**Vertical gel electrophoresis cell for high sample numbers**

**Who and why**
- Genotyping and protein labs run many small samples side by side and compare them in one run. Small cells make them split a batch.
- Users cast their own 1 mm thick gels between glass plates and load them by pipette.

**Goals**
- At least 180 samples in one run, using the finest comb throughout.
- Wells line up with multichannel pipettes of 9 mm pitch.
- At least 85 mm of gel below the wells.
- A seated user can load every well with the cell filled and its leads and hoses connected.
- Both hands are free while glass goes in, with no loose fasteners.
- At most 1.5 l of buffer a run.

**Limits**
- At rest, at most 480 x 210 mm on the bench and 200 mm high.
- The part carried to the sink: at most 7 kg full.
- Everyday hand forces up to 40 N. Controls survive a 100 N push against their stops.
- Pushing down with 40 N where the leads plug in must not rock the filled cell.

**Power, cooling, safety**
- 600 V DC, 60 W, through 4 mm shrouded safety leads.
- Tap water at 15 °C and up to 0.5 bar, through M6 x 1 flat-bottom hose fittings (8 mm deep), keeps the gels below 50 °C.
- Power is cut within the first 20 mm of opening. No buffer can be reached while live.
- IEC 61010-1 applies.

**Environment**
- Used at 4 to 45 °C, with Tris buffer.
- Washed in lukewarm water with mild detergent. Only the glass is wiped with ethanol, away from the cell.

**Business**
- 2,000 a year.
- Works cost at most €400, electrodes included.

---

**What the brief fixes**

A 9 mm pipette allows wells at 4.5 or 3 mm pitch. At 3 mm, 180 samples need 540 mm of gel width. The other hard cases are 0.5 bar inside a plastic wall, 600 V beside wet hands, and a 40 N push on the end of a long, narrow cell.

**Fitting 540 mm of wells into 480 mm**

1. *Two gels back to back.* One 540 mm gel exceeds the bench limit. Four half-width gels would fit, but double the plates, spacers and clamps. Two gels 308 mm wide take 102 wells each: 102 x 3 = 306 mm. The plates are 338 x 120 x 3 mm, with 15 mm at each end for a spacer. A 68-tooth comb at 4.5 mm pitch serves larger samples.

2. *The gels are walls of the upper trough.* A separate upper tank would need more buffer and more seals. Here each inner plate has a notch 308 mm wide and 15 mm deep, so upper buffer touches the gel directly. The plates stand in shallow lower troughs. Upper buffer takes about 300 x 44 x 30 mm = 0.4 l, and the lower troughs about 0.7 l together.

3. *The cell turns.* Sliding a full cell round on the bench spills buffer. An acetal disc turns on a PVC base, and plain friction holds it where it is left; a ball bearing would let it drift. A round 130 mm disc alone, its top edge rounded, would carry the cell out to 64 mm and let about 5 kg rock at 49 N x 64 / (165 - 64) = 31 N on the lead sockets. Two arms reaching 89 mm carry the cell out to 86 mm on the line to a socket, which raises that to 49 x 86 / (165 - 86) = 53 N. The base is 91 mm wide each side of its centre, so the arms stay on it at every angle.

**Cooling through a plastic wall**

4. *Water runs between the gels.* A tube coil in the buffer would cool unevenly and obstruct cleaning. The hollow core has 3 mm walls beside both gels. Water enters low, runs along the core, returns over a baffle and leaves high, taking most of the air with it.

5. *The baffle is also a tie.* At 0.5 bar, a wall spanning 76 mm would bulge by pa⁴/(32Et³) = 0.84 mm (E = 2,300 MPa) and push on the glass. Bonded to both walls, the baffle cuts the longest span to about 39 mm and the bulge to 0.06 mm. It stops 25 mm short of one end, where the water turns.

**Sealing glass without loose clamps**

6. *Sprung paddles.* Screws are slow and press unevenly; a cam's force depends on glass thickness. Four hinged paddles each carry a bar that presses along a spacer. Two springs of about 1.88 N/mm, shortened 8.5 mm, give 32 N at 11 mm from the pin. The bar, 12 mm from the pin, therefore presses with 29 N.

7. *The paddle stays open.* Pressed 20 degrees and slid up 2 mm, it rests on teeth in the end housing, so both hands can hold the glass. Fully open, the springs give 47 N at 12.2 mm, and the thumb needs 47 x 12.2 / 17.7 = 32 N. Horns on the hinge lugs take a harder push.

8. *A soft U gasket.* Its silicone lip stands 1 mm out of the groove and folds; then the core's face stops the glass.

**Keeping hands away from 600 V**

9. *The leads plug into the lid.* A switch would add wiring in a wet place. Here lifting the lid pulls its sockets off two fixed plugs, and the plug tips leave after 11.8 mm. The lid's sockets are touch-proof, with metal 4 mm below the rim.

10. *The lid locks the lower covers.* Its four legs bar a curved hook on each end of each cover. An open cover's hooks stand under the legs and hold the lid about 30 mm up, well clear of contact.

11. *Spills go down, not sideways.* Spillways 7 mm above the gel's top edge lead into the lower troughs. The dams before the plugs are 10 mm higher than the spillways.

**Materials and processes at 2,000 a year**

- *Tank body:* clear polycarbonate, injection moulded in one shot. The cost aim decides this: a tank of bonded sheet needs at least eight sheets and long watertight seams. Slides form the gasket grooves and ends; threads are tapped afterwards. Walls are about 3 mm and faces have draft, so the glass leans in by 0.6 degrees.
- *Cooling floor, baffle, housings, paddles, bars, guards, covers and lid:* moulded polycarbonate, cored to thin walls. One paddle shape serves all four corners.
- *Disc:* moulded acetal, ribbed below.
- *Base:* routed from 12 mm PVC plate in one set-up. Its 1.2 kg steadies the cell.
- *Gaskets:* pressed silicone.
- *Plates and spacers:* cut soda-lime glass.
- *Combs:* routed from gauged polycarbonate sheet.
- *Water ports and blanking plugs:* turned 316 stainless steel. They also clamp the housings to the tank.
- *Lid sockets:* turned brass, gilt.
- *Springs and hinge pins:* coiled and headed stainless steel.
- *Bought:* 4 mm plugs, solder tags, PTFE sleeves, O-rings, screws, a washer, clips, rubber feet and 0.3 mm platinum wire. One upper wire serves both gels; a second would add 0.65 g of platinum.

**Order of assembly**

1. Fit the feet to the base; fasten the disc with its washer and screw.
2. Bond baffle and floor into the core, and pressure-test it.
3. Solder the tags to the wires on the bench, away from the plastic. Lay the wires, seal the upper one's notch, screw the plugs down on the tags and push on the guards.
4. Press in the gaskets.
5. Fit O-rings and housings; clamp these with ports on the right and blanking plugs on the left.
6. Screw bars to paddles, set the springs, and pin the paddles on.
7. Snap on the covers, held 72 degrees open.
8. Set the tank on the disc's two key holes.
9. Press the sockets into the lid from below. Put in sandwiches, shut the covers and lower the lid.

**Check against the brief**

- *180 samples:* met with a second fine comb as an accessory, 204. The one fine and one coarse comb fitted give 170.
- *9 mm pipettes:* met; every third fine well or second coarse well.
- *Gel 1 mm thick, 85 mm run:* met, with 98 mm below the wells.
- *Loading from one seat:* to be tested with the hoses on. Half a turn brings up the other gel, but friction holds the cell with only about 2 N at its end, and stiff hoses could turn it back; if they do, the turntable needs a detent, which isn't in the model yet. It needs a clear circle of about 430 mm, plus the hoses.
- *Hands free, no loose fasteners:* met; the paddles rest open on their teeth and stay pinned to the cell.
- *Buffer:* met, about 1.1 l.
- *Size:* met, 424 x 182 x 172 mm.
- *7 kg at the sink:* to be weighed. Water and buffer (2.2 kg) and glass (1.2 kg) leave 3.6 kg for the rest; the base stays behind.
- *40 N hand force:* missed at the innermost thumb rib of the fully open paddle, which lies 12.2 mm from the pin and takes 47 N. With the thumb at 17.7 mm it takes 32 N; nearer than about 14 mm, more than 40 N. The ribs must start farther out, or the springs be softer. The paddle's upward slide, about 6 N, and the pull on the lid, about 14 N, depend on friction and are to be tested.
- *100 N push:* to be tested.
- *40 N without rocking:* to be tested. Two cases lie close together: 53 N on the disc's arms, and 61 N x 78 / 86 = 55 N for the base with the cell turned across it.
- *Below 50 °C:* to be tested. If all 60 W cross the 3 mm walls over two 308 x 76 mm areas, they cost about 19 K, and the glass and any air film add to that. The gels' top 29 mm stand above the water, beside the upper buffer; how warm they get has to be worked out before release.
- *0.5 bar:* to be tested on every bonded core.
- *Power cut within 20 mm:* met, 11.8 mm.
- *No live buffer in reach, IEC 61010-1:* to be tested.
- *Leads and hose fittings:* met, with 4 mm sockets that have a ring gap for the shroud, and M6 x 1 ports with a flat floor 8 mm deep.
- *4 to 45 °C:* met for the glass fit. From 23 to 4 °C the tank shrinks about 0.4 mm more than the plates, and they have 0.8 mm of play a side.
- *Tris buffer:* polycarbonate is common in such cells, but the tank has yet to be soaked in it with its core under pressure. The solvent-bonded joints lie inside the core, in tap water.
- *Washing:* met with mild detergent. Polycarbonate doesn't tolerate solvents, so ethanol must stay off the cell.
- *€400:* not costed. The one-shot tank, the common paddle and the shared upper wire serve it.

design.py (build123d, millimetres) builds the pieces and their assembly, and ends with product, the parts list, where each made piece names the folder of its shop programs. Its other words: bodies: what moves as one, the first standing still; joins: how the copies of a body hold; joints: a tree, each at 0 in the pose drawn; after: joints that move first; holds_by: the pair that keeps a setting, or hand, or load; loose: taken away before the rest moves; flexible: thin and springy; stops: copies that meet at the end of a range; springs: their two ends; order: each copy with the way it comes from, and how far; show: about six seconds of the product at work; prop: only held or worked on; bends: pressed aside as the other moves; in_place: wound, tied or threaded where it sits; yearly: how many are made in a year; spec: the ratings, loads, sizes and flows of such a product; turn: leaves its place by turning; fills: oil, gas, sand, potting or vacuum in a vessel, not drawn. Part 1 of 2:

FILE: design.py
"""Wide dual-gel vertical electrophoresis cell on a turntable."""
from math import cos, radians, sin, tan

from build123d import *


# _X and _W are measured from the cell's two middle planes, _H up from the tank's underside.
DRAFT, LEAN = 1, 0.6  # the glass leans inward with the core's draft
WALL, THIN, RIB = 3, 2.5, 1.8
PLAY, BOND = 0.3, 0.05
SIDES = (1, -1)
UP = (Align.CENTER, Align.CENTER, Align.MIN)
DOWN = (Align.CENTER, Align.CENTER, Align.MAX)

# Turntable
BASE_X, BASE_W, BASE_T, BASE_R = 196, 91, 12, 16
PAD_D, PAD_T, PAD_SINK, PAD_INSET = 12, 3, 1, 13
DISC_D, DISC_T = 130, 10.5
ARM_X, ARM_WIDTH = 89, 40
SPIGOT_D, SPIGOT_L, RECESS_D, RECESS_DEPTH = 10, 6, 20, 6.6
KEY_X, KEY_D, KEY_L = 54, 10, 5
BASE_Z = PAD_T - PAD_SINK
DISC_Z = BASE_Z + BASE_T
CELL_Z = DISC_Z + DISC_T

# Body
TANK_X, TANK_W, TANK_R, RIM_H = 180, 70, 2, 44
BAY_X, BAY = 100, 2
FOOT_X, FOOT_W, FOOT_D, FOOT_L = 149, 52, 19, 9.5
FACE_W, REST_H, REST_X = 27, 7, 148.5
TROUGH_X, TROUGH_H, LIP_H, TOWER_H = 150, 86, 108, 123
SILL_H, SPILL_DEPTH, DAM_H, DRAIN_X, DRAIN_WIDTH = 119, 2, 129, 174, 3
PORT_HS, BOSS_D, BOSS_L = (24, 77), 17, 7
STUD_W, STUD_H, STUD_D, STUD_L = 67.5, 37, 4, 3.5
REBATE, REBATE_H, BAFFLE_H, BAFFLE_HIGH, BAFFLE_GAP = 0.8, 7, 42, 12, 25  # cooling room
COLUMN_X, COLUMN_W = 161.5, 9
POST_X, POST_D, ANODE_W = 134, 3, 50
PLUG_X, PLUG_W, PLUG_H = -164, 16, 100
GASKET_X, GASKET_H, GASKET_R = 161, 99, 10
GROOVE_WIDTH, GROOVE_DEPTH, GASKET_T, GASKET_FOOT, GASKET_BARB = 5, 2.5, 3.5, 1.2, 0.25

# Glass sandwich and combs
GLASS_X, GLASS_HIGH, GLASS_T, ARRIS, GLASS_PLAY = 169, 120, 3, 0.3, 0.8
GEL_X, GEL_HIGH, GEL_T = 154, 105, 1
COMBS = {102: 3, 68: 4.5}  # teeth: pitch; every third or second well meets a multichannel pipette's pitch 9
COMB_X, COMB_T, TOOTH_GAP, WELL_DEPTH = 162, 0.95, 1, 7
STACK = 2 * GLASS_T + GEL_T

# End housing
HOUSE_T, STRIP_T, STRIP_W, TAB_H = 9, 14, 15, 147
SKIRT_W, SKIRT_H, SHOULDER_H, NECK_W, NECK_H = 62.5, 1.5, 42, 31.5, 115
TIE_HS = (58, 65, 89, 94.5, 100, 105.5)
GRIP_T, GRIP_IN, GRIP_OUT, GRIP_WIDTH, GRIP_PITCH, GRIP_COUNT = 13, 19, 41.5, 18, 4.4, 9
RAMP_WIDTH, RAMP_HIGH = 4, 7.5

# Clamp; paddle and bar are measured from the pivot
PIVOT_X, PIVOT_W, PIVOT_H, PIN_D, PIN_HOLE = 176, 45.5, 90, 3, 3.2
CLAMP_HELD, CLAMP_OPEN, CLAMP_LIFT = 16, 20, 2
PADDLE_HIGH, PADDLE_R, NOSE, TAIL, FRONT, BACK = 50, 6, -22, 20.5, 7.5, -3.5
FLARE, FLARE_FROM, FLARE_R = 25, 3, 12
BAR_IN, BAR_OUT, BAR_LOW, BAR_TOP, BAR_BACK, SPINE, BAR_PITCH = -24, -4, -82, 35, -10, -12, 5
SCREW_AT, SCREW_SPAN = -17.5, 30
LUG_R, LUG_T, HORN, HORN_RISE = 4.1, 4.3, 10, 3.15
CATCHES, CATCH_OUT, CATCH_BACK, TOOTH_W, TOOTH_WIDTH, BAR_RIB = 5, -3, -11.5, 36.7, 3, 1.5
SPRING_D, SPRING_WIRE, SPRING_COILS, SPRING_L, SPRING_FREE = 6.5, 0.8, 12, 19.5, 28
SPRING_ARM, SPRING_ZS, SEAT_W, STUB_D, STUB_L = 11, (9, -9), 32, 4.4, 2
PIN_L, PIN_HEAD_D, PIN_HEAD_T, CLIP_D, CLIP_T, GROOVE_PLAY = 53, 5.5, 1.3, 2.3, 0.6, 0.05  # groove to DIN 6799
POST_H, LUG_H = 53, PIVOT_H + CLAMP_LIFT / 2
LUG_OUT = (PADDLE_HIGH - CLAMP_LIFT) / 2 - THIN - 0.1
CLIP_AT = PADDLE_HIGH + PLAY + CLIP_T

# Lower cover, measured from its studs
COVER_R, COVER_REACH, BAY_REACH, COVER_SLOPE, COVER_LIP, EAR_R = 8, 24.5, 26, 7, 65, 5
EAR_BACK, EAR_TIP, EAR_BARB = 6.5, 2.8, 0.2
SICKLE_IN, SICKLE_OUT, HEEL_ANGLE, TAIL_ANGLE = 19, 30, 211, 253.5

# Lid
LID_X, LID_W, WAIST_X, WAIST_W, LID_R = 209, 46, 141, 37, 28
LID_H, DECK_H, CROWN_H, ARCH_X, ARCH_W = 117, 134.5, 147.5, 146, 35
GRAB_X, GRAB_W, GRAB_LIP, TURRET_D = 212, 18, 25, 23
VENT_L, VENT_WIDTH, VENT_PITCH, VENT_W = 50, 4, 66, 18
LEG_X, LEG_T, LEG_IN, LEG_OUT, LEG_DRAFT = 181.6, 3.8, 32.2, 42.2, 0.5
LEG_H, LEG_SLOT = 17, 4
SOCKET_H, SHROUD_D, SHROUD_H = 126.5, 10, 104

# Contacts and electrodes
# BANANA: the 4 mm laboratory plug; SAFETY: the ring gap and recess of its touch-proof 1000 V socket
SAFETY_CORE, SAFETY_RING, SAFETY_DEPTH, SAFETY_RECESS = 6.4, 8.6, 16, 4
BANANA_D, BANANA_L, HEX_AF, HEX_T, PLUG_THREAD, PLUG_DRILL, PLUG_STUD = 4, 19, 7, 2.5, 4, 3.3, 8
SOCKET_D, SOCKET_TUBE, SOCKET_CHAMFER, SOCKET_MOUTH, KNURL_L, CREEPAGE = 6, 5, 0.2, 0.5, 8, 6
SOCKET_UP, SOCKET_DOWN = CROWN_H - SAFETY_RECESS - SOCKET_H, SOCKET_H - SHROUD_H - CREEPAGE
PLUG_PIN, CAGE_D, CAGE_BORE, CAGE_AT, CAGE_L = 3.9, 4.2, 3.6, 8.5, 10
WIRE_D, SLEEVE_D, SLEEVE_BORE = 0.3, 1, 0.4
TAG_D, TAG_T, TAG_WIDTH, TAG_REACH, TAG_EYE, TAG_ANGLES = 7, 0.3, 3.5, 12.25, 1.6, (-45, 145)
LEAD_H, HITCH_R, NOTCH_W, NOTCH_H = PLUG_H + TAG_T + WIRE_D / 2, (POST_D + WIRE_D) / 2, 4, DAM_H - 1.5
GUARD_X, GUARD_WIDTH, GUARD_HIGH, GUARD_PITCH, GUARD_SLOTS, GUARD_HOLE = 140, 10, 8, 4, 31, 2.75

# Water ports
PORT_D, PORT_HEAD, PORT_THREAD, PORT_PITCH, PORT_L, PORT_HEX, PORT_CHAMFER = 14, 5, 10, 1, 27, 4, 0.7
LAND_D, LAND_L, PORT_LAND, RELIEF_D, RELIEF_L = 11, 3.8, 5.2, 8.6, 1.6
HOSE_THREAD, HOSE_DRILL, HOSE_DEPTH, HOSE_FLOOR, WATERWAY_D = 6, 5, 6.5, 8, 3  # the M6 flat-bottom laboratory port
RING_SEAT_D, RING_SEAT_L, RING_CORD, HEX_DEPTH, PILOT_DEPTH = 13.4, 2.3, 1.5, 4, 6


def slope(angle):
    return tan(radians(angle))


def polar(radius, angle):
    return radius * cos(radians(angle)), radius * sin(radians(angle))


def face_w(h):
    """The core's outer face, on which the glass lies."""
    return FACE_W - (h - REST_H) * slope(LEAN)


def room(h):
    """Half length and half width of the cooling room."""
    return TANK_X - WALL - h * slope(LEAN), face_w(h) - WALL


RIM_W = TANK_W + RIM_H * slope(LEAN)
HALF_TURNS = (Rot(0, 0, 0), Rot(0, 0, 180))
GLASS_SEATS = [turn * Pos(0, -FACE_W, REST_H) * Rot(90 - LEAN, 0, 0) for turn in HALF_TURNS]
PAD_SPOTS = [(i * (BASE_X - PAD_INSET), k * (BASE_W - PAD_INSET)) for i in SIDES for k in SIDES]
GUARD_SEATS = [(0, TROUGH_H), (-ANODE_W, WALL), (ANODE_W, WALL)]
CHEEK_FACE = Plane((TANK_X + PLAY, 0, 2 * COVER_R), z_dir=(1, 0, slope(LEAN)))
TAG_SEATS = [Pos(PLUG_X, k * PLUG_W, PLUG_H) * Rot(0, 0, angle) for k, angle in zip(SIDES, TAG_ANGLES)]
CATHODE_EYE, ANODE_EYE = ((seat * Pos(TAG_REACH, 0)).position for seat in TAG_SEATS)


def level(h, way=1):
    """A level plane that looks up (1) or down (-1)."""
    return Plane((0, 0, h), x_dir=(1, 0, 0), z_dir=(0, 0, way))


def span(x0, x1, y0, y1, radius=0, mode=Mode.ADD):
    """A rectangle by its edges, in the open sketch."""
    with Locations(((x0 + x1) / 2, (y0 + y1) / 2)):
        if radius:
            RectangleRounded(abs(x1 - x0), abs(y1 - y0), radius, mode=mode)
        else:
            Rectangle(abs(x1 - x0), abs(y1 - y0), mode=mode)


def drafted(x0, x1, y0, y1, h0, h1, radius=0, blend=0, taper=LEAN):
    """A block that narrows from its outline at h0 to its far end at h1."""
    way = 1 if h1 > h0 else -1
    with BuildPart() as block:
        with BuildSketch(level(h0, way)):
            span(x0, x1, way * y0, way * y1, radius)
        extrude(amount=abs(h1 - h0), taper=taper)
        if blend:
            fillet(block.edges().group_by(Axis.Z)[-1 if h1 > h0 else 0], blend)
    return block.part


def corners(sketch, *points):
    return [sketch.vertices().sort_by_distance((*point, 0))[0] for point in points]


def gasket_line(top_h):
    """The gasket's U, in the plane of the glass."""
    low, top = GASKET_H - REST_H, top_h - REST_H
    with BuildLine() as line:
        FilletPolyline((-GASKET_X, top), (-GASKET_X, low), (GASKET_X, low), (GASKET_X, top), radius=GASKET_R)
    return line.wire()


def make_base():
    with BuildPart() as base:
        with BuildSketch():
            RectangleRounded(2 * BASE_X, 2 * BASE_W, BASE_R)
            Circle(SPIGOT_D / 2, mode=Mode.SUBTRACT)
        extrude(amount=BASE_T)
        Cylinder(RECESS_D / 2, RECESS_DEPTH, align=UP, mode=Mode.SUBTRACT)
        with Locations(*PAD_SPOTS):
            Cylinder(PAD_D / 2 + 0.5, PAD_SINK, align=UP, mode=Mode.SUBTRACT)
    return base.part


def disc_outline(inset):
    with BuildSketch() as outline:
        Circle(DISC_D / 2 - inset)
        SlotOverall(2 * (ARM_X - inset), ARM_WIDTH - 2 * inset)  # arms under the core, which stay on the base at every angle
    return outline.sketch


def make_disc():
    """Turntable disc: its rim runs on the base, and its friction holds the cell where it is left."""
    under = DISC_T - WALL
    with BuildPart() as disc:
        for inset, height, mode in ((0, DISC_T, Mode.ADD), (THIN, under, Mode.SUBTRACT)):
            with BuildSketch():
                add(disc_outline(inset))
            extrude(amount=height, taper=DRAFT, mode=mode)
        fillet(disc.edges().group_by(Axis.Z)[-1], 1)
        with BuildSketch(level(under, -1)):  # ribs
            for angle in (30, 90, 150):
                Rectangle(DISC_D - WALL, RIB, rotation=angle)
        extrude(amount=WALL, taper=LEAN)
        with Locations((0, 0, -SPIGOT_L)):
            Cone((SPIGOT_D - 0.4) / 2, (SPIGOT_D - 0.1) / 2, SPIGOT_L + under, align=UP)
            Cone(1.95, 1.8, SPIGOT_L + under, align=UP, mode=Mode.SUBTRACT)
        with Locations(*[(i * KEY_X, 0, under) for i in SIDES]):
            Cylinder((KEY_D + PLAY) / 2, WALL, align=UP, mode=Mode.SUBTRACT)
    return disc.part


def port_column():
    """Stands inside the cooling room's end and gives the ports two diameters of thread."""
    with BuildPart() as column:
        add(drafted(COLUMN_X, TANK_X - 1, -COLUMN_W, COLUMN_W, TROUGH_H - 1, PORT_HS[0] - COLUMN_W + 0.5))
        fillet(column.edges().filter_by(Axis.X).group_by(Axis.Z)[0], COLUMN_W - 1)
    return column.part


def column_pocket():
    """Cores the column out between the ports."""
    with BuildPart() as pocket:
        with BuildSketch(Plane.YZ.offset(TANK_X)) as mouth:
            span(WALL - COLUMN_W, COLUMN_W - WALL, *PORT_HS)
            with Locations(*[(0, h) for h in PORT_HS]):
                Circle(BOSS_D / 2 + PLAY, mode=Mode.SUBTRACT)
            fillet(mouth.vertices(), 1)
        extrude(amount=COLUMN_X + WALL - TANK_X, taper=LEAN)
    return pocket.part


def drains():
    """A slot from each half of each well into the lower trough; the lower electrode leaves by the left pair."""
    with BuildPart() as slots:
        with BuildSketch(Plane.XZ.offset(FACE_W)):
            for i in SIDES:
                span(i * DRAIN_X - DRAIN_WIDTH / 2, i * DRAIN_X + DRAIN_WIDTH / 2, TROUGH_H - PLAY, LEAD_H + 1.5)
        extrude(amount=-2 * WALL, taper=DRAFT)
    return [turn * slots.part for turn in HALF_TURNS]


def make_body(tapped=True):
    """Two lower troughs, the water-cooled core between them and the upper trough, in one shot; as moulded, its holes are only cored."""
    inner_x, inner_w = TANK_X - WALL, face_w(TOWER_H) - 3.6
    with BuildPart() as body:
        with BuildSketch(Plane.YZ) as section:
            Polygon((0, 0), (TANK_W, 0), (RIM_W, RIM_H), (face_w(RIM_H), RIM_H), (face_w(TOWER_H), TOWER_H), (0, TOWER_H), align=None)
            fillet(corners(section, (TANK_W, 0)), TANK_R)
            mirror(about=Plane.YZ)
        extrude(amount=TANK_X, both=True)
        for k in SIDES:  # lower troughs, each with a pouring bay
            add(drafted(-inner_x, inner_x, k * face_w(RIM_H), k * (RIM_W - WALL), RIM_H, WALL, blend=1), mode=Mode.SUBTRACT)
            for inset, mode in ((0, Mode.ADD), (WALL, Mode.SUBTRACT)):
                root = TANK_W + REST_H * slope(LEAN) - inset
                with BuildSketch(Plane.YZ):
                    Polygon((k * (root - 1), REST_H), (k * root, REST_H), (k * (RIM_W + BAY - inset), RIM_H), (k * (root - 1), RIM_H), align=None)
                bay = extrude(amount=BAY_X, both=True, mode=Mode.PRIVATE)
                add(bay & drafted(inset - BAY_X, BAY_X - inset, -BASE_W, BASE_W, RIM_H, 0, taper=DRAFT), mode=mode)

        # upper trough, and a dry well at each end
        add(drafted(-TROUGH_X, TROUGH_X, -inner_w, inner_w, TOWER_H, TROUGH_H, blend=1), mode=Mode.SUBTRACT)
        add(drafted(-TROUGH_X, TROUGH_X, -NECK_W, NECK_W, TOWER_H, LIP_H), mode=Mode.SUBTRACT)
        for i in SIDES:
            add(drafted(i * (TROUGH_X + THIN), i * inner_x, -inner_w, inner_w, TOWER_H, TROUGH_H, 2), mode=Mode.SUBTRACT)

        # dams before the wells, a wall between the poles, and ribs that stop a lid put on the wrong way round
        for k in SIDES:
            add(drafted(k * TROUGH_X, k * (TROUGH_X + THIN), -inner_w - 1, inner_w + 1, TOWER_H, DAM_H))
            add(drafted(-PLUG_X - THIN / 2, -PLUG_X + THIN / 2, k * (PLUG_W - SHROUD_D / 2), k * (inner_w + 0.7), TROUGH_H, TOWER_H))
        add(drafted(-inner_x - 1, -TROUGH_X - 1, -THIN / 2, THIN / 2, TROUGH_H, TOWER_H))
        add(drafted(-DRAIN_X - DRAIN_WIDTH / 2, -DRAIN_X + DRAIN_WIDTH, -THIN, THIN, TOWER_H, LEAD_H - SLEEVE_D), mode=Mode.SUBTRACT)
        add(drains(), mode=Mode.SUBTRACT)

        # cooling room, with a rebate for its floor, stop ribs for the baffle and cored port columns
        x, w = room(0)
        add(drafted(-x, x, -w, w, 0, TROUGH_H - WALL, 3, 1), mode=Mode.SUBTRACT)
        add(drafted(-x - REBATE, x + REBATE, -w - REBATE, w + REBATE, 0, REBATE_H, 3), mode=Mode.SUBTRACT)
        for x in (-116, 0, 116):
            for k in SIDES:
                w = room(TROUGH_H)[1]
                add(drafted(x - 1, x + 1, k * (w - 3), k * (w + 1.5), TROUGH_H - WALL + 0.5, BAFFLE_H + BAFFLE_HIGH))
        for turn in HALF_TURNS:
            add(turn * port_column())
            add(turn * column_pocket(), mode=Mode.SUBTRACT)
            for k in SIDES:
                add(turn * drafted(COLUMN_X + 2, inner_x - 0.7, k * 4.5, k * 6.5, TROUGH_H, TROUGH_H - THIN, 0.5), mode=Mode.SUBTRACT)

        # gasket grooves, glass rests and side guides
        for seat in GLASS_SEATS:
            with BuildSketch(Plane(seat)):
                for grow, mode in ((GROOVE_WIDTH / 2, Mode.ADD), (-GROOVE_WIDTH / 2, Mode.SUBTRACT)):
                    span(-GASKET_X - grow, GASKET_X + grow, GASKET_H - REST_H - grow, TAB_H, GASKET_R + grow, mode)
            extrude(amount=GROOVE_DEPTH, both=True, mode=Mode.SUBTRACT)
            with BuildSketch(Plane(seat)):  # too much buffer spills behind the glass's ears into the lower trough
                span(-DRAIN_X + DRAIN_WIDTH / 2, DRAIN_X - DRAIN_WIDTH / 2, SILL_H - REST_H, TAB_H)
            extrude(amount=SPILL_DEPTH, both=True, mode=Mode.SUBTRACT)
        for i in SIDES:
            for k in SIDES:
                add(drafted(i * REST_X, i * (REST_X + THIN), k * (FACE_W - 1), k * (FACE_W + STACK + 1), WALL, REST_H))
                add(drafted(i * (GLASS_X + GLASS_PLAY), i * (GLASS_X + GLASS_PLAY + WALL), k * (FACE_W - 2), k * (FACE_W + 5), WALL, 20, blend=1.2))

        # feet
        with Locations(*[(i * FOOT_X, k * FOOT_W, 0) for i in SIDES for k in SIDES]):
            Cone(FOOT_D / 2 - 1, FOOT_D / 2, FOOT_L, align=DOWN)
            Cone(FOOT_D / 2 - THIN, FOOT_D / 2 - THIN - 0.2, FOOT_L, align=DOWN, mode=Mode.SUBTRACT)

        # posts for wires and guards, plug bosses, and a notch in which the upper wire is sealed with silicone
        with Locations(*[(i * POST_X, w, h) for i in (-1, 0, 1) for w, h in GUARD_SEATS]):
            Cone(POST_D / 2, POST_D / 2 - 0.1, GUARD_HIGH, align=UP)
        for k in SIDES:
            add(drafted(PLUG_X - 1.5, PLUG_X + 1.5, k * PLUG_W, k * (inner_w + 1), TROUGH_H, PLUG_H))
            with Locations((PLUG_X, k * PLUG_W, PLUG_H)):
                Cone(4.4, 4.2, PLUG_H - TROUGH_H, align=DOWN)
                Cylinder(PLUG_DRILL / 2, PLUG_STUD + 4, align=DOWN, mode=Mode.SUBTRACT)
                if tapped:
                    Cylinder(PLUG_THREAD / 2, PLUG_STUD + 2, align=DOWN, mode=Mode.SUBTRACT)
        add(drafted(-TROUGH_X - 4, -TROUGH_X + 1, NOTCH_W - 0.6, NOTCH_W + 0.6, DAM_H, NOTCH_H), mode=Mode.SUBTRACT)

        # cover studs, and port bosses tapped M10 x 1
        for turn in HALF_TURNS:
            end = turn * Plane.YZ.offset(TANK_X).location
            with Locations(*[end * Pos(k * STUD_W, STUD_H) for k in SIDES]):
                Cylinder(STUD_D / 2, STUD_L, align=UP)
            with Locations(*[end * Pos(0, h, BOSS_L) for h in PORT_HS]):
                Cone(BOSS_D / 2 + BOSS_L * slope(DRAFT), BOSS_D / 2, BOSS_L, align=DOWN)
                Cylinder(RING_SEAT_D / 2, RING_SEAT_L, align=DOWN, mode=Mode.SUBTRACT)
                Cone(RING_SEAT_D / 2, RING_SEAT_D / 2 + 0.35, 0.5, align=DOWN, mode=Mode.SUBTRACT)
                Cylinder((LAND_D + PLAY) / 2, RING_SEAT_L + 1, align=DOWN, mode=Mode.SUBTRACT)
                Cone(RELIEF_D / 2 - PORT_L * slope(LEAN), RELIEF_D / 2, PORT_L, align=DOWN, mode=Mode.SUBTRACT)
                if tapped:
                    Cylinder(PORT_THREAD / 2, PORT_L, align=DOWN, mode=Mode.SUBTRACT)
    return body.part


def make_cooling_floor():
    """Closes the cooling room with a solvent-bonded lap; its two pegs key the cell to the turntable."""
    x, w = (size + REBATE - BOND for size in room(0))
    with BuildPart() as floor:
        add(drafted(-x, x, -w, w, 0, REBATE_H, 3))
        add(drafted(THIN - x, x - THIN, THIN - w, w - THIN, REBATE_H, WALL, 1.5, 1), mode=Mode.SUBTRACT)
        with Locations(*[(i * KEY_X, 0, 0) for i in SIDES]):
            Cone(KEY_D / 2 - 0.3, KEY_D / 2, KEY_L, align=DOWN)
            Cone(KEY_D / 2 - RIB, KEY_D / 2 - RIB - 0.1, KEY_L, align=DOWN, mode=Mode.SUBTRACT)
    return floor.part


def make_baffle():
    """Leads the water to the far end and back; its flanges lean with the core's walls, are solvent-bonded to them and tie them against the pressure."""
    x, w = (size - BOND for size in room(BAFFLE_H))
    with BuildPart() as baffle:
        add(drafted(BAFFLE_GAP - x, x, -w, w, 0, THIN, 3))
        add(drafted(COLUMN_X, TANK_X, -COLUMN_W, COLUMN_W, THIN, 0), mode=Mode.SUBTRACT)
        for k in SIDES:
            add(drafted(BAFFLE_GAP - x + 4, x - 4, k * (w - THIN), k * w, 0, BAFFLE_HIGH))
    return baffle.part


def make_gasket():
    """A barbed foot that grips in the groove, and a long lip of 30 Shore A that leans the way the glass comes in, too soft to bow it."""
    half, line = GROOVE_WIDTH / 2, gasket_line(SILL_H)
    barb = [(half + 0.05, 0), (half + 0.05, GASKET_FOOT / 2), (half + GASKET_BARB, GASKET_FOOT - 0.25), (half + GASKET_BARB, GASKET_FOOT)]
    with BuildPart() as gasket:
        with BuildSketch(Plane(line @ 0, x_dir=(1, 0, 0), z_dir=(0, -1, 0))):  # section
            Polygon(*barb, (2, GASKET_FOOT), (-0.6, GASKET_T), (-1.5, GASKET_T), (0.5, GASKET_FOOT), *[(-x, y) for x, y in reversed(barb)], align=None)
        sweep(path=line)
    return gasket.part


def guard_channel():
    half = GUARD_WIDTH / 2 - RIB
    return drafted(-GUARD_X - 1, GUARD_X + 1, -half, half, 0, GUARD_HIGH - RIB, taper=DRAFT)


def make_guard():
    """A slotted channel that keeps fingers and brushes off the platinum; it is pushed onto three posts, and pulls off for cleaning."""
    with BuildPart() as guard:
        add(drafted(-GUARD_X, GUARD_X, -GUARD_WIDTH / 2, GUARD_WIDTH / 2, 0, GUARD_HIGH, taper=DRAFT))
        add(guard_channel(), mode=Mode.SUBTRACT)
        with BuildSketch(level(GUARD_HIGH, -1)):
            with Locations(*[(i * POST_X / 2, 0) for i in SIDES]):
                with GridLocations(GUARD_PITCH, 0, GUARD_SLOTS, 1):
                    Rectangle(GUARD_PITCH / 2, GUARD_WIDTH + 2)
        extrude(amount=3, taper=2 * DRAFT, mode=Mode.SUBTRACT)
        with BuildSketch():
            with GridLocations(POST_X, 0, 3, 1):
                Circle(GUARD_HOLE / 2)
        extrude(amount=GUARD_HIGH, mode=Mode.SUBTRACT)
    return guard.part


def housing_outline(inset=0):
    with BuildSketch() as outline:
        span(inset - SKIRT_W, SKIRT_W - inset, SKIRT_H + inset, SHOULDER_H - inset)
        span(inset - NECK_W, NECK_W - inset, SKIRT_H + inset, NECK_H - inset)
        for w, h, radius in ((SKIRT_W, SHOULDER_H, 8 - inset), (NECK_W, SHOULDER_H, 10 + inset), (SKIRT_W, SKIRT_H, 4 - inset), (NECK_W, NECK_H, 4 - inset)):
            fillet(corners(outline, (w, h), (-w, h)), radius)
    return outline.sketch


def strip_outline(inset=0):
    low = PORT_HS[0] - STRIP_W
    with BuildSketch() as outline:
        with Locations((0, (low + TAB_H) / 2)):
            SlotOverall(TAB_H - low - 2 * inset, 2 * (STRIP_W - inset), rotation=90)
    return outline.sketch


def housing_hollow():
    """The room behind the end housing, less its tie ribs and the cups round the ports."""
    with BuildPart() as hollow:
        with BuildSketch(Plane.YZ):
            add(housing_outline(WALL))
        extrude(amount=HOUSE_T - WALL, taper=DRAFT)
        fillet(hollow.faces().sort_by(Axis.X)[-1].edges(), 0.7)
        with BuildSketch(Plane.YZ):
            add(strip_outline(THIN))
            span(-STRIP_W, STRIP_W, NECK_H - WALL, NECK_H, mode=Mode.SUBTRACT)
        extrude(amount=STRIP_T - WALL, taper=DRAFT)
        with BuildSketch(Plane.YZ):
            for k in SIDES:
                span(k * (GRIP_IN + WALL), k * (NECK_W - WALL), LUG_H - LUG_OUT + WALL, LUG_H + LUG_OUT - WALL)
        extrude(amount=GRIP_T - WALL, taper=DRAFT)
        behind = Plane((STRIP_T - WALL, 0, 0), x_dir=(0, -1, 0), z_dir=(-1, 0, 0))
        with BuildSketch(behind):
            with Locations(*[(0, h) for h in TIE_HS]):
                Rectangle(2 * NECK_W, RIB)
        extrude(amount=STRIP_T - WALL - PLAY, taper=LEAN, mode=Mode.SUBTRACT)
        with BuildSketch(behind):
            with Locations(*[(0, h) for h in PORT_HS]):
                Circle(PORT_D / 2 + THIN)
        extrude(amount=STRIP_T - WALL - BOSS_L, taper=DRAFT, mode=Mode.SUBTRACT)
    return hollow.part


def spring_pocket():
    """The room between the hinge lugs, on whose floor the springs stand, and the flared slot through them for the lid's leg."""
    x, inner, top = PIVOT_X - TANK_X, LUG_OUT - LUG_T, LUG_OUT + 0.5
    with BuildPart() as pocket:
        for x0, x1, floor in ((x - 0.4, GRIP_T + 1, GRIP_OUT), (x - 0.4, GRIP_T - 1.4, NECK_W + 7), (x + 2.2, GRIP_T - 1.4, SEAT_W)):
            with BuildSketch(Plane.XZ.offset(-SKIRT_W)):
                span(x0, x1, LUG_H - inner, LUG_H + inner)
            extrude(amount=SKIRT_W - floor, taper=LEAN)
        half = LEG_SLOT / 2 + (SKIRT_W - SEAT_W) * slope(LEAN)
        with BuildSketch(Plane.XZ.offset(-SKIRT_W)):
            with Locations((LEG_X - TANK_X, LUG_H)):
                Polygon((-half, -top), (half, -top), (half, top - 3.5), (half + 2, top), (-half - 0.8, top), (-half, top - 2), align=None)
        extrude(amount=SKIRT_W - SEAT_W, taper=LEAN)
    return pocket.part


def cover_ways():
    """Ways through the housing's shoulders for the lid's legs and the covers' sickles, and room for the covers' ears."""
    with BuildPart() as ways:
        with BuildSketch(Plane.YZ):
            for k in SIDES:
                span(k * (LEG_IN + PLAY), k * (STUD_W - SICKLE_IN + 1.5), STUD_H, POST_H - 1)
                with Locations((k * STUD_W, STUD_H)):
                    Circle(EAR_BACK + 0.5)
        extrude(amount=WALL + 0.8, taper=DRAFT)
    return ways.part


def hinge_lugs():
    """Two lugs whose horns stop the open paddle, between a post that stops the empty clamp and the grip pad that screens the springs."""
    x, root, guide, inner = PIVOT_X - TANK_X, NECK_W - WALL, GLASS_X + GLASS_PLAY - TANK_X, LUG_OUT - LUG_T
    post, top = x - 1, LUG_H + LUG_OUT - 1
    with BuildPart() as lugs:
        with BuildSketch(level(LUG_H)):
            Polygon((x - 2, root + 1), (HOUSE_T - 2, root + 1), (HOUSE_T - 2, GRIP_IN - 0.5), (GRIP_T - 1, GRIP_IN), (GRIP_T, GRIP_IN + 1), (GRIP_T, GRIP_OUT - 1), (HOUSE_T, PIVOT_W - 3),
                    (x + HORN, PIVOT_W + HORN_RISE), (x, PIVOT_W + HORN_RISE + HORN * slope(DRAFT)), (x - LUG_R + 0.5, PIVOT_W), (x - 2, NECK_W + 7), align=None)
            with Locations((x, PIVOT_W)):
                Circle(LUG_R)
                Circle(PIN_HOLE / 2, mode=Mode.SUBTRACT)
        extrude(amount=LUG_OUT + 1, both=True)
        with BuildSketch(Plane.XZ):  # draft both ways from the pivot
            with Locations((x, LUG_H)):
                tip = LUG_OUT - 2 * HORN * slope(LEAN)
                Polygon((-2 * HORN, -tip), (0, -LUG_OUT), (2 * HORN, -tip), (2 * HORN, tip), (0, LUG_OUT), (-2 * HORN, tip), align=None)
        extrude(amount=-SKIRT_W, mode=Mode.INTERSECT)
        with BuildSketch(Plane.YZ.offset(x - LUG_R - 1)):
            span(root, SKIRT_W, LUG_H - inner, LUG_H + inner)
        extrude(amount=LUG_R + 1, taper=DRAFT, mode=Mode.SUBTRACT)
        with BuildSketch(level(POST_H)):  # the post, on a wing whose ramp centres the glass
            Polygon((guide, root + 0.2), (0, root), (1, root + 1), (1, NECK_W - 1), (0, NECK_W), (x + 2.5, NECK_W + 0.05), (x + 2.5, NECK_W + 7), (post, NECK_W + 7),
                    (post, NECK_W), (guide, NECK_W - 0.1), align=None)
        extrude(amount=top - POST_H)
        with BuildSketch(Plane.XZ):
            Polygon((guide, top - RAMP_HIGH), (guide + RAMP_WIDTH, top), (guide, top), align=None)
        extrude(amount=-NECK_W, mode=Mode.SUBTRACT)
        with BuildPart():  # teeth that lie between the bar's ribs, outside the glass's edge, and meet them end on when it is open and lifted
            with BuildSketch(Plane.YZ.offset(post)):
                with Locations((TOOTH_W, PIVOT_H + BAR_PITCH / 2)):
                    with GridLocations(0, BAR_PITCH, 1, CATCHES):
                        Rectangle(TOOTH_WIDTH, BAR_PITCH / 2)
            extrude(amount=-6, taper=LEAN)
            with BuildSketch(Plane(Pos(x, PIVOT_W, PIVOT_H) * Rot(0, 0, -CLAMP_HELD))):
                span(BAR_IN, CATCH_OUT, CATCH_BACK - 2, BACK)
            extrude(amount=LUG_OUT, both=True, mode=Mode.SUBTRACT)
    return lugs.part


def make_end_housing():
    with BuildPart() as housing:
        with BuildSketch(Plane.YZ):
            add(housing_outline())
        extrude(amount=HOUSE_T, taper=DRAFT)
        fillet(housing.faces().sort_by(Axis.X)[-1].edges(), 1.5)
        with BuildSketch(Plane.YZ.offset(HOUSE_T - 2)):  # raised strip, which ends as the thumb tab
            add(strip_outline())
        extrude(amount=STRIP_T - HOUSE_T + 2, taper=DRAFT)
        fillet(housing.faces().sort_by(Axis.X)[-1].edges(), 1.2)
        lugs = hinge_lugs()
        add([lugs, lugs.mirror(Plane.XZ)])
        add([housing_hollow(), cover_ways(), spring_pocket(), spring_pocket().mirror(Plane.XZ)], mode=Mode.SUBTRACT)
        with BuildSketch(Plane.YZ.offset(HOUSE_T - 1.5)):  # ribs that brace the thumb tab
            for k in SIDES:
                span(k * (STRIP_W - 0.2 - RIB), k * (STRIP_W - 0.2), POST_H, DECK_H - WALL)
        extrude(amount=THIN + 1.5 - HOUSE_T, taper=LEAN)
        with BuildSketch(Plane(Pos(STRIP_T, 0, POST_H) * Rot(0, -LEAN, 0) * Plane.YZ.location)):  # finger flute, which runs out below the upper port
            span(4 - STRIP_W, STRIP_W - 4, 10, NECK_H + 10 - POST_H, 3)
        extrude(amount=1, mode=Mode.SUBTRACT)
        with BuildSketch(Plane.YZ.offset(GRIP_T)):  # ribs of the carrying grips
            with Locations((0, LUG_H)):
                with GridLocations(GRIP_IN + GRIP_OUT, GRIP_PITCH, 2, GRIP_COUNT):
                    Rectangle(GRIP_WIDTH, RIB)
        extrude(amount=0.8, taper=20)
        with Locations(*[Pos(PIVOT_X + SPRING_ARM - TANK_X, k * SEAT_W, PIVOT_H + z) * Rot(-k * 90, 0, 0) for k in SIDES for z in SPRING_ZS]):
            Cone(STUB_D / 2, STUB_D / 2 - 0.4, STUB_L, align=UP)
        with Locations(*[Plane.YZ.offset(STRIP_T).location * Pos(0, h) for h in PORT_HS]):
            Cone(PORT_D / 2 + 0.15, PORT_D / 2 + 0.25, PORT_HEAD, align=DOWN, mode=Mode.SUBTRACT)
            Cylinder((LAND_D + PLAY) / 2, STRIP_T, align=DOWN, mode=Mode.SUBTRACT)
    return housing.part


def paddle_plan(front, knee, radius):
    """All that lies behind a face which runs level at `front` and flares out from `knee`."""
    far = PADDLE_HIGH + 30
    with BuildPart() as behind:
        with BuildSketch() as plan:
            Polygon((-far, -far), (far, -far), (far, front + (far - knee) * slope(FLARE)), (knee, front), (-far, front), align=None)
            fillet(corners(plan, (knee, front)), radius)
        extrude(amount=far, both=True)
    return behind.part


def paddle_form(side_wall=0, front_wall=0):
    """The paddle's outer form or, with its walls, the room inside."""
    half = PADDLE_HIGH / 2 - side_wall
    with BuildPart() as form:
        with BuildSketch(Plane((0, BACK, 0), x_dir=(1, 0, 0), z_dir=(0, 1, 0))):
            span(NOSE + side_wall, TAIL - side_wall, -half, half, PADDLE_R - side_wall)
        extrude(amount=22, taper=LEAN)
        add(paddle_plan(FRONT - front_wall, FLARE_FROM + front_wall * slope(FLARE / 2), FLARE_R + front_wall), mode=Mode.INTERSECT)
    return form.part


def make_paddle():
    """A sprung rocker, the same at all four corners: the thumb presses its ribbed tail, and slides it up to keep it open."""
    outward = Rot(-90, 0, 0)
    with BuildPart() as paddle:
        add(paddle_form())
        fillet([e for e in paddle.edges() if e.bounding_box().min.Y > FRONT - 1 and (e.length < PADDLE_HIGH - 2)], 1.5)
        add(paddle_plan(BACK, FLARE_FROM, FLARE_R), mode=Mode.SUBTRACT)
        add(paddle_form(THIN, WALL), mode=Mode.SUBTRACT)
        with BuildSketch(Plane.XZ.offset(-FRONT)):  # sunk panel
            span(NOSE - 6, 0, -15.5, 15.5, 4)
        extrude(amount=1, taper=45, mode=Mode.SUBTRACT)
        with BuildSketch(Plane(Pos(FLARE_FROM, FRONT) * Rot(0, 0, FLARE) * outward)):  # thumb ribs
            with Locations((10.5, 0)):
                with GridLocations(2.8, 0, 4, 1):
                    Rectangle(RIB, 34)
        extrude(amount=0.6, taper=FLARE + 10)
        with Locations(*[Pos(SCREW_AT, BACK, k * SCREW_SPAN / 2) * outward for k in SIDES]):  # screw bosses
            Cone(2.9, 3, FRONT - WALL - BACK, align=UP)
            Cone(1.2, 1.1, FRONT - WALL - BACK, align=UP, mode=Mode.SUBTRACT)
        seats = [Pos(SPRING_ARM, SEAT_W + SPRING_L - PIVOT_W, z) * outward for z in SPRING_ZS]
        with Locations(*seats):  # spring seats
            Cone(SPRING_D / 2, SPRING_D / 2 + 0.1, WALL + 0.5, align=UP)
            Cone(STUB_D / 2 - 0.4, STUB_D / 2, STUB_L, align=DOWN)
            Cone(1.1, 1, 2 * STUB_L, mode=Mode.SUBTRACT)
        Cylinder(PIN_HOLE / 2, PADDLE_HIGH, mode=Mode.SUBTRACT)
    return paddle.part


def make_pressure_bar(hand=1):
    """A ribbed bar whose spine presses the glass along the spacer; hand -1 is its mirror image."""
    def glass(z):
        return face_w(PIVOT_H + z) + STACK - PIVOT_W

    inward, plate = Plane.XZ.offset(-BACK), BACK - THIN
    with BuildPart() as bar:
        with BuildSketch(inward.offset(THIN)):
            span(SPINE - 1, SPINE + 1, BAR_LOW, BAR_TOP)
        extrude(amount=8, taper=LEAN)
        with BuildSketch(Plane.YZ):  # the spine follows the lean of the glass, under a lead-in
            Polygon((0, BAR_LOW), (0, BAR_TOP), (BAR_BACK - 0.5, BAR_TOP), (glass(BAR_TOP - 6), BAR_TOP - 6), (glass(BAR_LOW), BAR_LOW), align=None)
        extrude(amount=BAR_IN, both=True, mode=Mode.INTERSECT)
        with BuildSketch(inward):
            span(BAR_IN, BAR_OUT, BAR_LOW, BAR_TOP)
            span(BAR_IN, CATCH_OUT, -CATCHES * BAR_PITCH / 2, CATCHES * BAR_PITCH / 2)
        extrude(amount=THIN)
        with BuildSketch(inward.offset(THIN)):
            span(BAR_OUT - 2, BAR_OUT, BAR_LOW, BAR_TOP)
            span(BAR_OUT - 2, BAR_OUT, BAR_PITCH - SCREW_SPAN / 2, SCREW_SPAN / 2, mode=Mode.SUBTRACT)
            for z in range(BAR_LOW + 2, BAR_TOP, BAR_PITCH):
                if abs(z) != SCREW_SPAN / 2:
                    span(BAR_IN, BAR_OUT, z - BAR_RIB / 2, z + BAR_RIB / 2)
        extrude(amount=plate - BAR_BACK, taper=DRAFT)
        with BuildSketch(inward.offset(THIN)):  # deeper rib ends catch on the housing's teeth
            with Locations((CATCH_OUT - 2, 0)):
                with GridLocations(0, BAR_PITCH, 1, CATCHES):
                    Rectangle(4, BAR_RIB)
        extrude(amount=plate - CATCH_BACK, taper=DRAFT)
        with Locations(*[inward.location * Pos(SCREW_AT, k * SCREW_SPAN / 2) for k in SIDES]):
            Cylinder(1.6, THIN, align=UP, mode=Mode.SUBTRACT)
    return bar.part if hand > 0 else bar.part.mirror(Plane.XY)


def cover_section(radius, lip=COVER_LIP, reach=COVER_REACH):
    """All under a roof that slopes down to the studs and curls round them."""
    start, tip = (Vector(0, radius).rotate(Axis.Z, -angle) for angle in (COVER_SLOPE, lip))
    with BuildSketch() as section:
        with BuildLine():
            RadiusArc(start, tip, radius)
            Polyline(tip, (0, 0), (-reach, 0), (-reach, start.Y + (reach + start.X) * slope(COVER_SLOPE)), start)
        make_face()
    return section.sketch


def make_lower_cover():
    """Guards the lower buffer. Its ears snap over the tank's studs, with their mouths across the load of the open stop; its cheeks lie on the housings."""
    inner, ledge, throat = TANK_X + PLAY, SHOULDER_H - STUD_H, STUD_D / 2 - EAR_BARB
    heel, tail = polar(SICKLE_OUT, HEEL_ANGLE), polar(SICKLE_OUT, TAIL_ANGLE)
    with BuildPart() as cheek:
        with BuildSketch(Plane.YZ.offset(inner)):
            # interlock: the lid's leg bars the sickle's heel; once the cover is open, the sickle lies in the leg's way
            Circle(SICKLE_OUT)
            Polygon((tail[0], ledge), (-COVER_REACH, ledge), heel, (heel[0], -SICKLE_OUT), (tail[0], -SICKLE_OUT), align=None, mode=Mode.INTERSECT)
            Circle(SICKLE_IN, mode=Mode.SUBTRACT)
            with BuildSketch():
                add(cover_section(COVER_R + 1))
                span(-SICKLE_OUT, EAR_R, -1, ledge, mode=Mode.SUBTRACT)
            span(-EAR_BACK, EAR_R, 0, ledge)
            span(-EAR_BACK, EAR_R, -EAR_R, EAR_R, EAR_R - 0.1)
            Circle((STUD_D + PLAY) / 2, mode=Mode.SUBTRACT)
            Polygon((0, throat), (0, -throat), (EAR_TIP - 1, -throat), (EAR_TIP, -throat - 0.5), (EAR_TIP, -EAR_R), (EAR_R, -EAR_R), (EAR_R, throat + 0.7), (EAR_TIP - 1, throat),
                    align=None, mode=Mode.SUBTRACT)
        extrude(amount=WALL, dir=(1, 0, 0))
        split(bisect_by=CHEEK_FACE)
    with BuildPart() as cover:
        for radius, half, reach, mode in ((COVER_R + THIN, inner + WALL, COVER_REACH, Mode.ADD), (COVER_R + BAY + THIN, BAY_X + WALL, BAY_REACH, Mode.ADD),
                                          (COVER_R, inner + WALL, COVER_REACH, Mode.SUBTRACT), (COVER_R + BAY, BAY_X + WALL - THIN, BAY_REACH, Mode.SUBTRACT)):
            with BuildSketch(Plane.YZ):
                add(cover_section(radius, reach=reach))
            extrude(amount=half, both=True, mode=mode)
        add([cheek.part, cheek.part.mirror(Plane.YZ)])
    return cover.part


def lid_form(inset=0):
    """The lid's outer form or, inset by its wall, the room inside."""
    x, lobe, waist, shift = LID_X - inset, LID_W - inset, WAIST_W - inset, inset * slope(22.5)
    step = (WAIST_X - 2 + shift, waist), (WAIST_X - 2 + shift + lobe - waist, lobe)
    deck, rise, edge = DECK_H - LID_H, CROWN_H - DECK_H, 0.8 if inset else 1.2
    bow = (ARCH_X**2 + rise**2) / (2 * rise)
    with BuildPart() as form:
        with BuildSketch() as plan:
            Polygon((0, 0), (x, 0), (x, lobe), step[1], step[0], (0, waist), align=None)
            for point, radius in (((x, lobe), LID_R - inset), (step[1], 12 - inset), (step[0], 6 + inset)):
                fillet(corners(plan, point), radius)
            mirror(about=Plane.YZ)
            mirror(about=Plane.XZ)
        extrude(amount=deck - inset, taper=DRAFT)
        fillet(form.edges().group_by(Axis.Z)[-1], edge)
        with BuildPart() as arch:
            with BuildSketch(Plane.XZ):
                with Locations((0, deck + rise - bow)):
                    Circle(bow - inset)
            extrude(amount=LID_W, both=True)
            add(drafted(-ARCH_X - 8, ARCH_X + 8, inset - ARCH_W, ARCH_W - inset, deck - 8, deck + rise + 1, taper=DRAFT), mode=Mode.INTERSECT)
            fillet(arch.edges().sort_by(Axis.Z)[-2:], edge)
    return form.part


def lid_leg():
    """Runs down behind a paddle and locks the lower cover shut."""
    root, tip, x0, x1 = DECK_H - THIN - LID_H, LEG_H - LID_H, LEG_X - LEG_T / 2, LEG_X + LEG_T / 2
    with BuildPart() as leg:
        add(drafted(x0, x1, LEG_IN, LEG_OUT, root, tip, taper=LEG_DRAFT))
        chamfer(leg.edges().filter_by(Axis.X).group_by(Axis.Z)[0], 2)
        chamfer(leg.edges().filter_by(Axis.Y).group_by(Axis.Z)[0], 0.4)
        add(drafted(x0, x1, LEG_IN, LID_W - 1.5, root, 0, taper=LEG_DRAFT))
    return leg.part


def make_lid():
    deck, crown, seat = DECK_H - LID_H, CROWN_H - LID_H, SOCKET_H - LID_H
    turrets = [Pos(PLUG_X, k * PLUG_W) for k in SIDES]
    with BuildPart() as lid:
        add(lid_form())
        add(lid_form(THIN), mode=Mode.SUBTRACT)
        for i in SIDES:  # finger notch and lip, slot for the thumb tab, and a rib that rests on the body
            add(drafted(i * (LID_X - 2), i * (LID_X + PLAY), -GRAB_LIP, GRAB_LIP, deck - THIN, 0))
            add(drafted(i * (LID_X - 6), i * (GRAB_X + 1), -GRAB_W, GRAB_W, 0, deck - THIN, taper=DRAFT), mode=Mode.SUBTRACT)
            add(drafted(i * (LID_X - 8), i * GRAB_X, -GRAB_LIP, GRAB_LIP, deck - THIN, deck, 2.5, taper=DRAFT))
            add(drafted(i * (TANK_X + HOUSE_T - 2.6), i * (TANK_X + STRIP_T + 0.6), -STRIP_W - 0.5, STRIP_W + 0.5, deck, deck - THIN, 0.5), mode=Mode.SUBTRACT)
            add(drafted(i * (TANK_X - 2.4), i * (TANK_X - 0.6), -22, 22, deck - THIN, TOWER_H - LID_H))
        add([turn * leg for turn in HALF_TURNS for leg in (lid_leg(), lid_leg().mirror(Plane.XZ))])
        with BuildSketch(level(deck - THIN)):  # vents
            with GridLocations(VENT_PITCH, 2 * VENT_W, 4, 2):
                SlotOverall(VENT_L, VENT_WIDTH)
            with GridLocations(VENT_PITCH + 8, 0, 3, 1):
                SlotOverall(VENT_L, VENT_WIDTH)
        extrude(amount=crown, mode=Mode.SUBTRACT)
        with BuildPart(mode=Mode.PRIVATE) as turret:  # a touch-proof sleeve and nose over the socket, and a shroud below
            r, low, floor, nose = TURRET_D / 2, SHROUD_H - LID_H, crown - SAFETY_DEPTH, crown - SAFETY_RECESS + 0.2
            ring, core, eye, tube, bore = SAFETY_RING / 2, SAFETY_CORE / 2, BANANA_D / 2 + 0.1, (SOCKET_TUBE + BOND) / 2, (SOCKET_D - BOND) / 2
            with BuildSketch(Plane.XZ) as section:
                Polygon((r, deck - THIN), (r - 0.3, crown), (ring + 0.3, crown), (ring + 0.1, floor), (core + 0.1, floor), (core - 0.05, crown), (eye + 0.1, crown), (eye, nose),
                        (tube, nose), (tube + 0.17, seat), (bore, seat), (bore, seat - KNURL_L), (bore + 0.3, low + 1.5), (bore + 1, low), (SHROUD_D / 2, low),
                        (SHROUD_D / 2 + 0.3, floor - THIN), (ring + RIB, floor - THIN), (ring + RIB + 0.2, crown - THIN), (r - 0.3 - THIN, crown - THIN), (r - THIN, deck - THIN), align=None)
                fillet(corners(section, (r, crown)), 0.8)
            revolve(axis=Axis.Z)
        with Locations(*turrets):
            Cylinder(TURRET_D / 2 - 1, crown, align=UP, mode=Mode.SUBTRACT)
            add(turret.part)
    return lid.part


def make_socket():
    """A 4 mm socket at each end: the lead above, the cell's plug below. It is pressed warm into the lid from below, up to its knurled shoulder."""
    with BuildPart() as socket:
        Cylinder(SOCKET_D / 2, SOCKET_DOWN, align=DOWN)
        chamfer(socket.edges().filter_by(GeomType.CIRCLE), SOCKET_CHAMFER)
        Cylinder(SOCKET_TUBE / 2, SOCKET_UP, align=UP)
        Hole(BANANA_D / 2)
        for end, lead_in in ((0, SOCKET_MOUTH), (-1, SOCKET_CHAMFER)):
            chamfer(socket.edges().filter_by(GeomType.CIRCLE).group_by(SortBy.RADIUS)[0].sort_by(Axis.Z)[end], lead_in)
    return socket.part


def port_blank():
    """Head, sealing land with its lead-in, and an M10 x 1 thread that passes clear through the O-ring; the head clamps the end housing to the body."""
    with BuildPart() as blank:
        Cylinder(PORT_D / 2, PORT_HEAD, align=UP)
        Cylinder(PORT_THREAD / 2, PORT_L, align=DOWN)
        rims = blank.edges().filter_by(GeomType.CIRCLE).sort_by(Axis.Z)
        chamfer([rims[0], rims[-1]], PORT_CHAMFER)
        Cylinder(LAND_D / 2, LAND_L, align=DOWN)
        with Locations((0, 0, -LAND_L)):
            Cone(PORT_THREAD / 2, LAND_D / 2, PORT_LAND - LAND_L, align=DOWN)
        with BuildSketch(Plane.XZ):
            span(RELIEF_D / 2, PORT_D / 2, -PORT_LAND, -PORT_LAND - RELIEF_L)
        revolve(axis=Axis.Z, mode=Mode.SUBTRACT)
    return blank.part


def make_water_port():
    """The ferrule of the hose's M6 fitting seals on the flat floor; the mouth of the waterway is the key's hexagon."""
    with BuildPart() as port:
        add(port_blank())
        with Locations((0, 0, PORT_HEAD)):
            Cylinder(HOSE_THREAD / 2, HOSE_DEPTH, align=DOWN, mode=Mode.SUBTRACT)
            Cylinder(HOSE_DRILL / 2, HOSE_FLOOR, align=DOWN, mode=Mode.SUBTRACT)
        Hole(WATERWAY_D / 2)
        with BuildSketch(level(PORT_HEAD - HOSE_FLOOR)):
            RegularPolygon(WATERWAY_D / 2, 6, major_radius=False)
        extrude(amount=-HEX_DEPTH, mode=Mode.SUBTRACT)
    return port.part


def make_blanking_plug():
    """Holds the left housing as a water port holds the right one."""
    with BuildPart() as plug:
        add(port_blank())
        with Locations((0, 0, PORT_HEAD)):
            Cylinder(PORT_HEX / 2, PILOT_DEPTH, align=DOWN, mode=Mode.SUBTRACT)
        with BuildSketch(level(PORT_HEAD)):
            RegularPolygon(PORT_HEX / 2, 6, major_radius=False)
        extrude(amount=-HEX_DEPTH, mode=Mode.SUBTRACT)
    return plug.part


def make_hinge_pin():
    with BuildPart() as pin:
        Cylinder(PIN_HEAD_D / 2, PIN_HEAD_T, align=UP)
        Cylinder(PIN_D / 2, PIN_L, align=DOWN)
        with BuildSketch(Plane.XZ):
            span(CLIP_D / 2, PIN_D, -CLIP_AT, CLIP_T + GROOVE_PLAY - CLIP_AT)
        revolve(axis=Axis.Z, mode=Mode.SUBTRACT)
    return pin.part


def make_spring():
    with BuildPart() as spring:
        Cylinder(SPRING_D / 2, SPRING_L, align=UP)
        Hole(SPRING_D / 2 - SPRING_WIRE)
    return spring.part


# Flat pieces: corners as (x, y) or (x, y, radius)
PLAIN_PLATE = [(-GLASS_X, 0, 1), (GLASS_X, 0, 1), (GLASS_X, GLASS_HIGH, 1), (-GLASS_X, GLASS_HIGH, 1)]
NOTCHED_PLATE = [*PLAIN_PLATE[:3], (GEL_X, GLASS_HIGH, 1), (GEL_X, GEL_HIGH, 4), (-GEL_X, GEL_HIGH, 4), (-GEL_X, GLASS_HIGH, 1), PLAIN_PLATE[3]]
SPACER_WIDTH = GLASS_X - GEL_X - 0.5  # its cut edge lies behind the plates' arrises
SPACER = [(0, 0, 1), (SPACER_WIDTH, 0, 1), (SPACER_WIDTH, GLASS_HIGH, 1), (0, GLASS_HIGH, 1)]


def comb_outline(teeth):
    """Teeth, shoulders that hang on the spacers, and a grip that stands under the lid's arch."""
    pitch, tip, root = COMBS[teeth], GEL_HIGH - WELL_DEPTH, GEL_HIGH + 1
    edge = (teeth * pitch - TOOTH_GAP) / 2
    gaps = [-edge + n * pitch for n in range(1, teeth)]
    row = [point for x in gaps for point in ((x - TOOTH_GAP, tip), (x - TOOTH_GAP, root), (x, root), (x, tip))]
    side = [(edge, tip), (edge, GLASS_HIGH), (COMB_X, GLASS_HIGH), (COMB_X, GLASS_HIGH + 4), (80, GLASS_HIGH + 4), (60, GLASS_HIGH + 13)]
    return row + side + [(-x, y) for x, y in reversed(side)]


def flat(outline, thickness, arris=0):
    with BuildPart() as sheet:
        with BuildSketch() as sketch:
            Polygon(*[point[:2] for point in outline], align=None)
            for x, y, radius in (point for point in outline if len(point) == 3):
                fillet(corners(sketch, (x, y)), radius)
        extrude(amount=thickness)
        if arris:
            chamfer(sheet.edges().filter_by(Plane.XY), arris)
    return sheet.part


def make_notched_plate():
    return flat(NOTCHED_PLATE, GLASS_T, ARRIS)


def make_plain_plate():
    return flat(PLAIN_PLATE, GLASS_T, ARRIS)


def make_spacer():
    return flat(SPACER, GEL_T)


def make_comb(teeth):
    return flat(comb_outline(teeth), COMB_T)


# Bought parts
def make_gel(teeth):
    with BuildPart() as gel:
        with BuildSketch():
            span(BOND - GEL_X, GEL_X - BOND, 0, GEL_HIGH)
            with Locations((0, GEL_HIGH)):
                with GridLocations(COMBS[teeth], 0, teeth, 1):
                    Rectangle(COMBS[teeth] - TOOTH_GAP + 2 * BOND, 2 * (WELL_DEPTH + BOND), mode=Mode.SUBTRACT)
        extrude(amount=COMB_T)
    return gel.part


def make_plug_contact():
    with BuildPart() as cage:
        with BuildSketch(Plane.XZ):
            span(CAGE_BORE / 2, CAGE_D / 2, CAGE_AT, CAGE_AT + CAGE_L)
        revolve(axis=Axis.Z)
    return cage.part

def make_banana_plug():
    """4 mm sprung pin with an M4 stud."""
    with BuildPart() as plug:
        Cylinder(PLUG_PIN / 2, HEX_T + BANANA_L, align=UP)
        fillet(plug.edges().sort_by(Axis.Z)[-1], 1)
        add(make_plug_contact(), mode=Mode.SUBTRACT)
        with BuildSketch():
            RegularPolygon(HEX_AF / 2, 6, major_radius=False)
        extrude(amount=HEX_T)
        Cylinder(PLUG_THREAD / 2, PLUG_STUD, align=DOWN)
    return plug.part


def make_solder_tag():
    with BuildPart() as tag:
        with BuildSketch():
            Circle(TAG_D / 2)
            SlotCenterPoint((TAG_REACH / 2, 0), (TAG_REACH, 0), TAG_WIDTH)
            Circle((PLUG_THREAD + PLAY) / 2, mode=Mode.SUBTRACT)
            with Locations((TAG_REACH, 0)):
                Circle(TAG_EYE / 2, mode=Mode.SUBTRACT)
        extrude(amount=TAG_T)
    return tag.part


def wire(points, d, bore=0):
    with BuildPart() as part:
        with BuildLine() as line:
            Polyline(*points)
        with BuildSketch(Plane(line.wire() @ 0, z_dir=line.wire() % 0)):
            Circle(d / 2)
            if bore:
                Circle(bore / 2, mode=Mode.SUBTRACT)
        sweep(path=line.wire(), transition=Transition.RIGHT)
    return part.part


def hitch(w, h):
    """A wire's end round the far post of the guard at w; it is wound three times"""
    return [(POST_X + HITCH_R, w + HITCH_R, h), (POST_X + HITCH_R, w - HITCH_R, h), (POST_X - HITCH_R, w - HITCH_R, h), (POST_X - HITCH_R, w + 1, h)]


def lead_down(k):
    """From the positive tag, through the well's drain and down the core, to the guard in trough k."""
    x, w, floor = ANODE_EYE.X, k * ANODE_W + HITCH_R, WALL + SLEEVE_D / 2
    return [(x, ANODE_EYE.Y + k * TAG_WIDTH, LEAD_H), (x, k * FACE_W, LEAD_H), (x, k * (FACE_W + 1.5), floor), (x, w, floor), (2 - GUARD_X, w, floor)]


def make_upper_electrode():
    dry, wet, over, floor = CATHODE_EYE.X, -TROUGH_X + 2, NOTCH_H + WIRE_D / 2, TROUGH_H + WIRE_D / 2
    crossing = [(x, NOTCH_W, h) for x, h in ((dry, LEAD_H), (dry, over), (wet, over), (wet, floor))]
    return wire([(dry, CATHODE_EYE.Y + TAG_WIDTH / 2, LEAD_H), *crossing, (wet, HITCH_R, floor), *hitch(0, floor)], WIRE_D)


def make_lower_electrode():
    """One wire for both troughs, with its middle on the tag: no joint lies near the buffer."""
    rear, front = ([*lead_down(k)[1:-1], *hitch(k * ANODE_W, WALL + SLEEVE_D / 2)] for k in SIDES)
    return wire(front[::-1] + rear, WIRE_D)


def make_sleeve(k):
    return wire(lead_down(k), SLEEVE_D, SLEEVE_BORE)


def make_o_ring():
    with BuildPart() as ring:
        Torus((LAND_D + RING_CORD) / 2, RING_CORD / 2)
    return ring.part
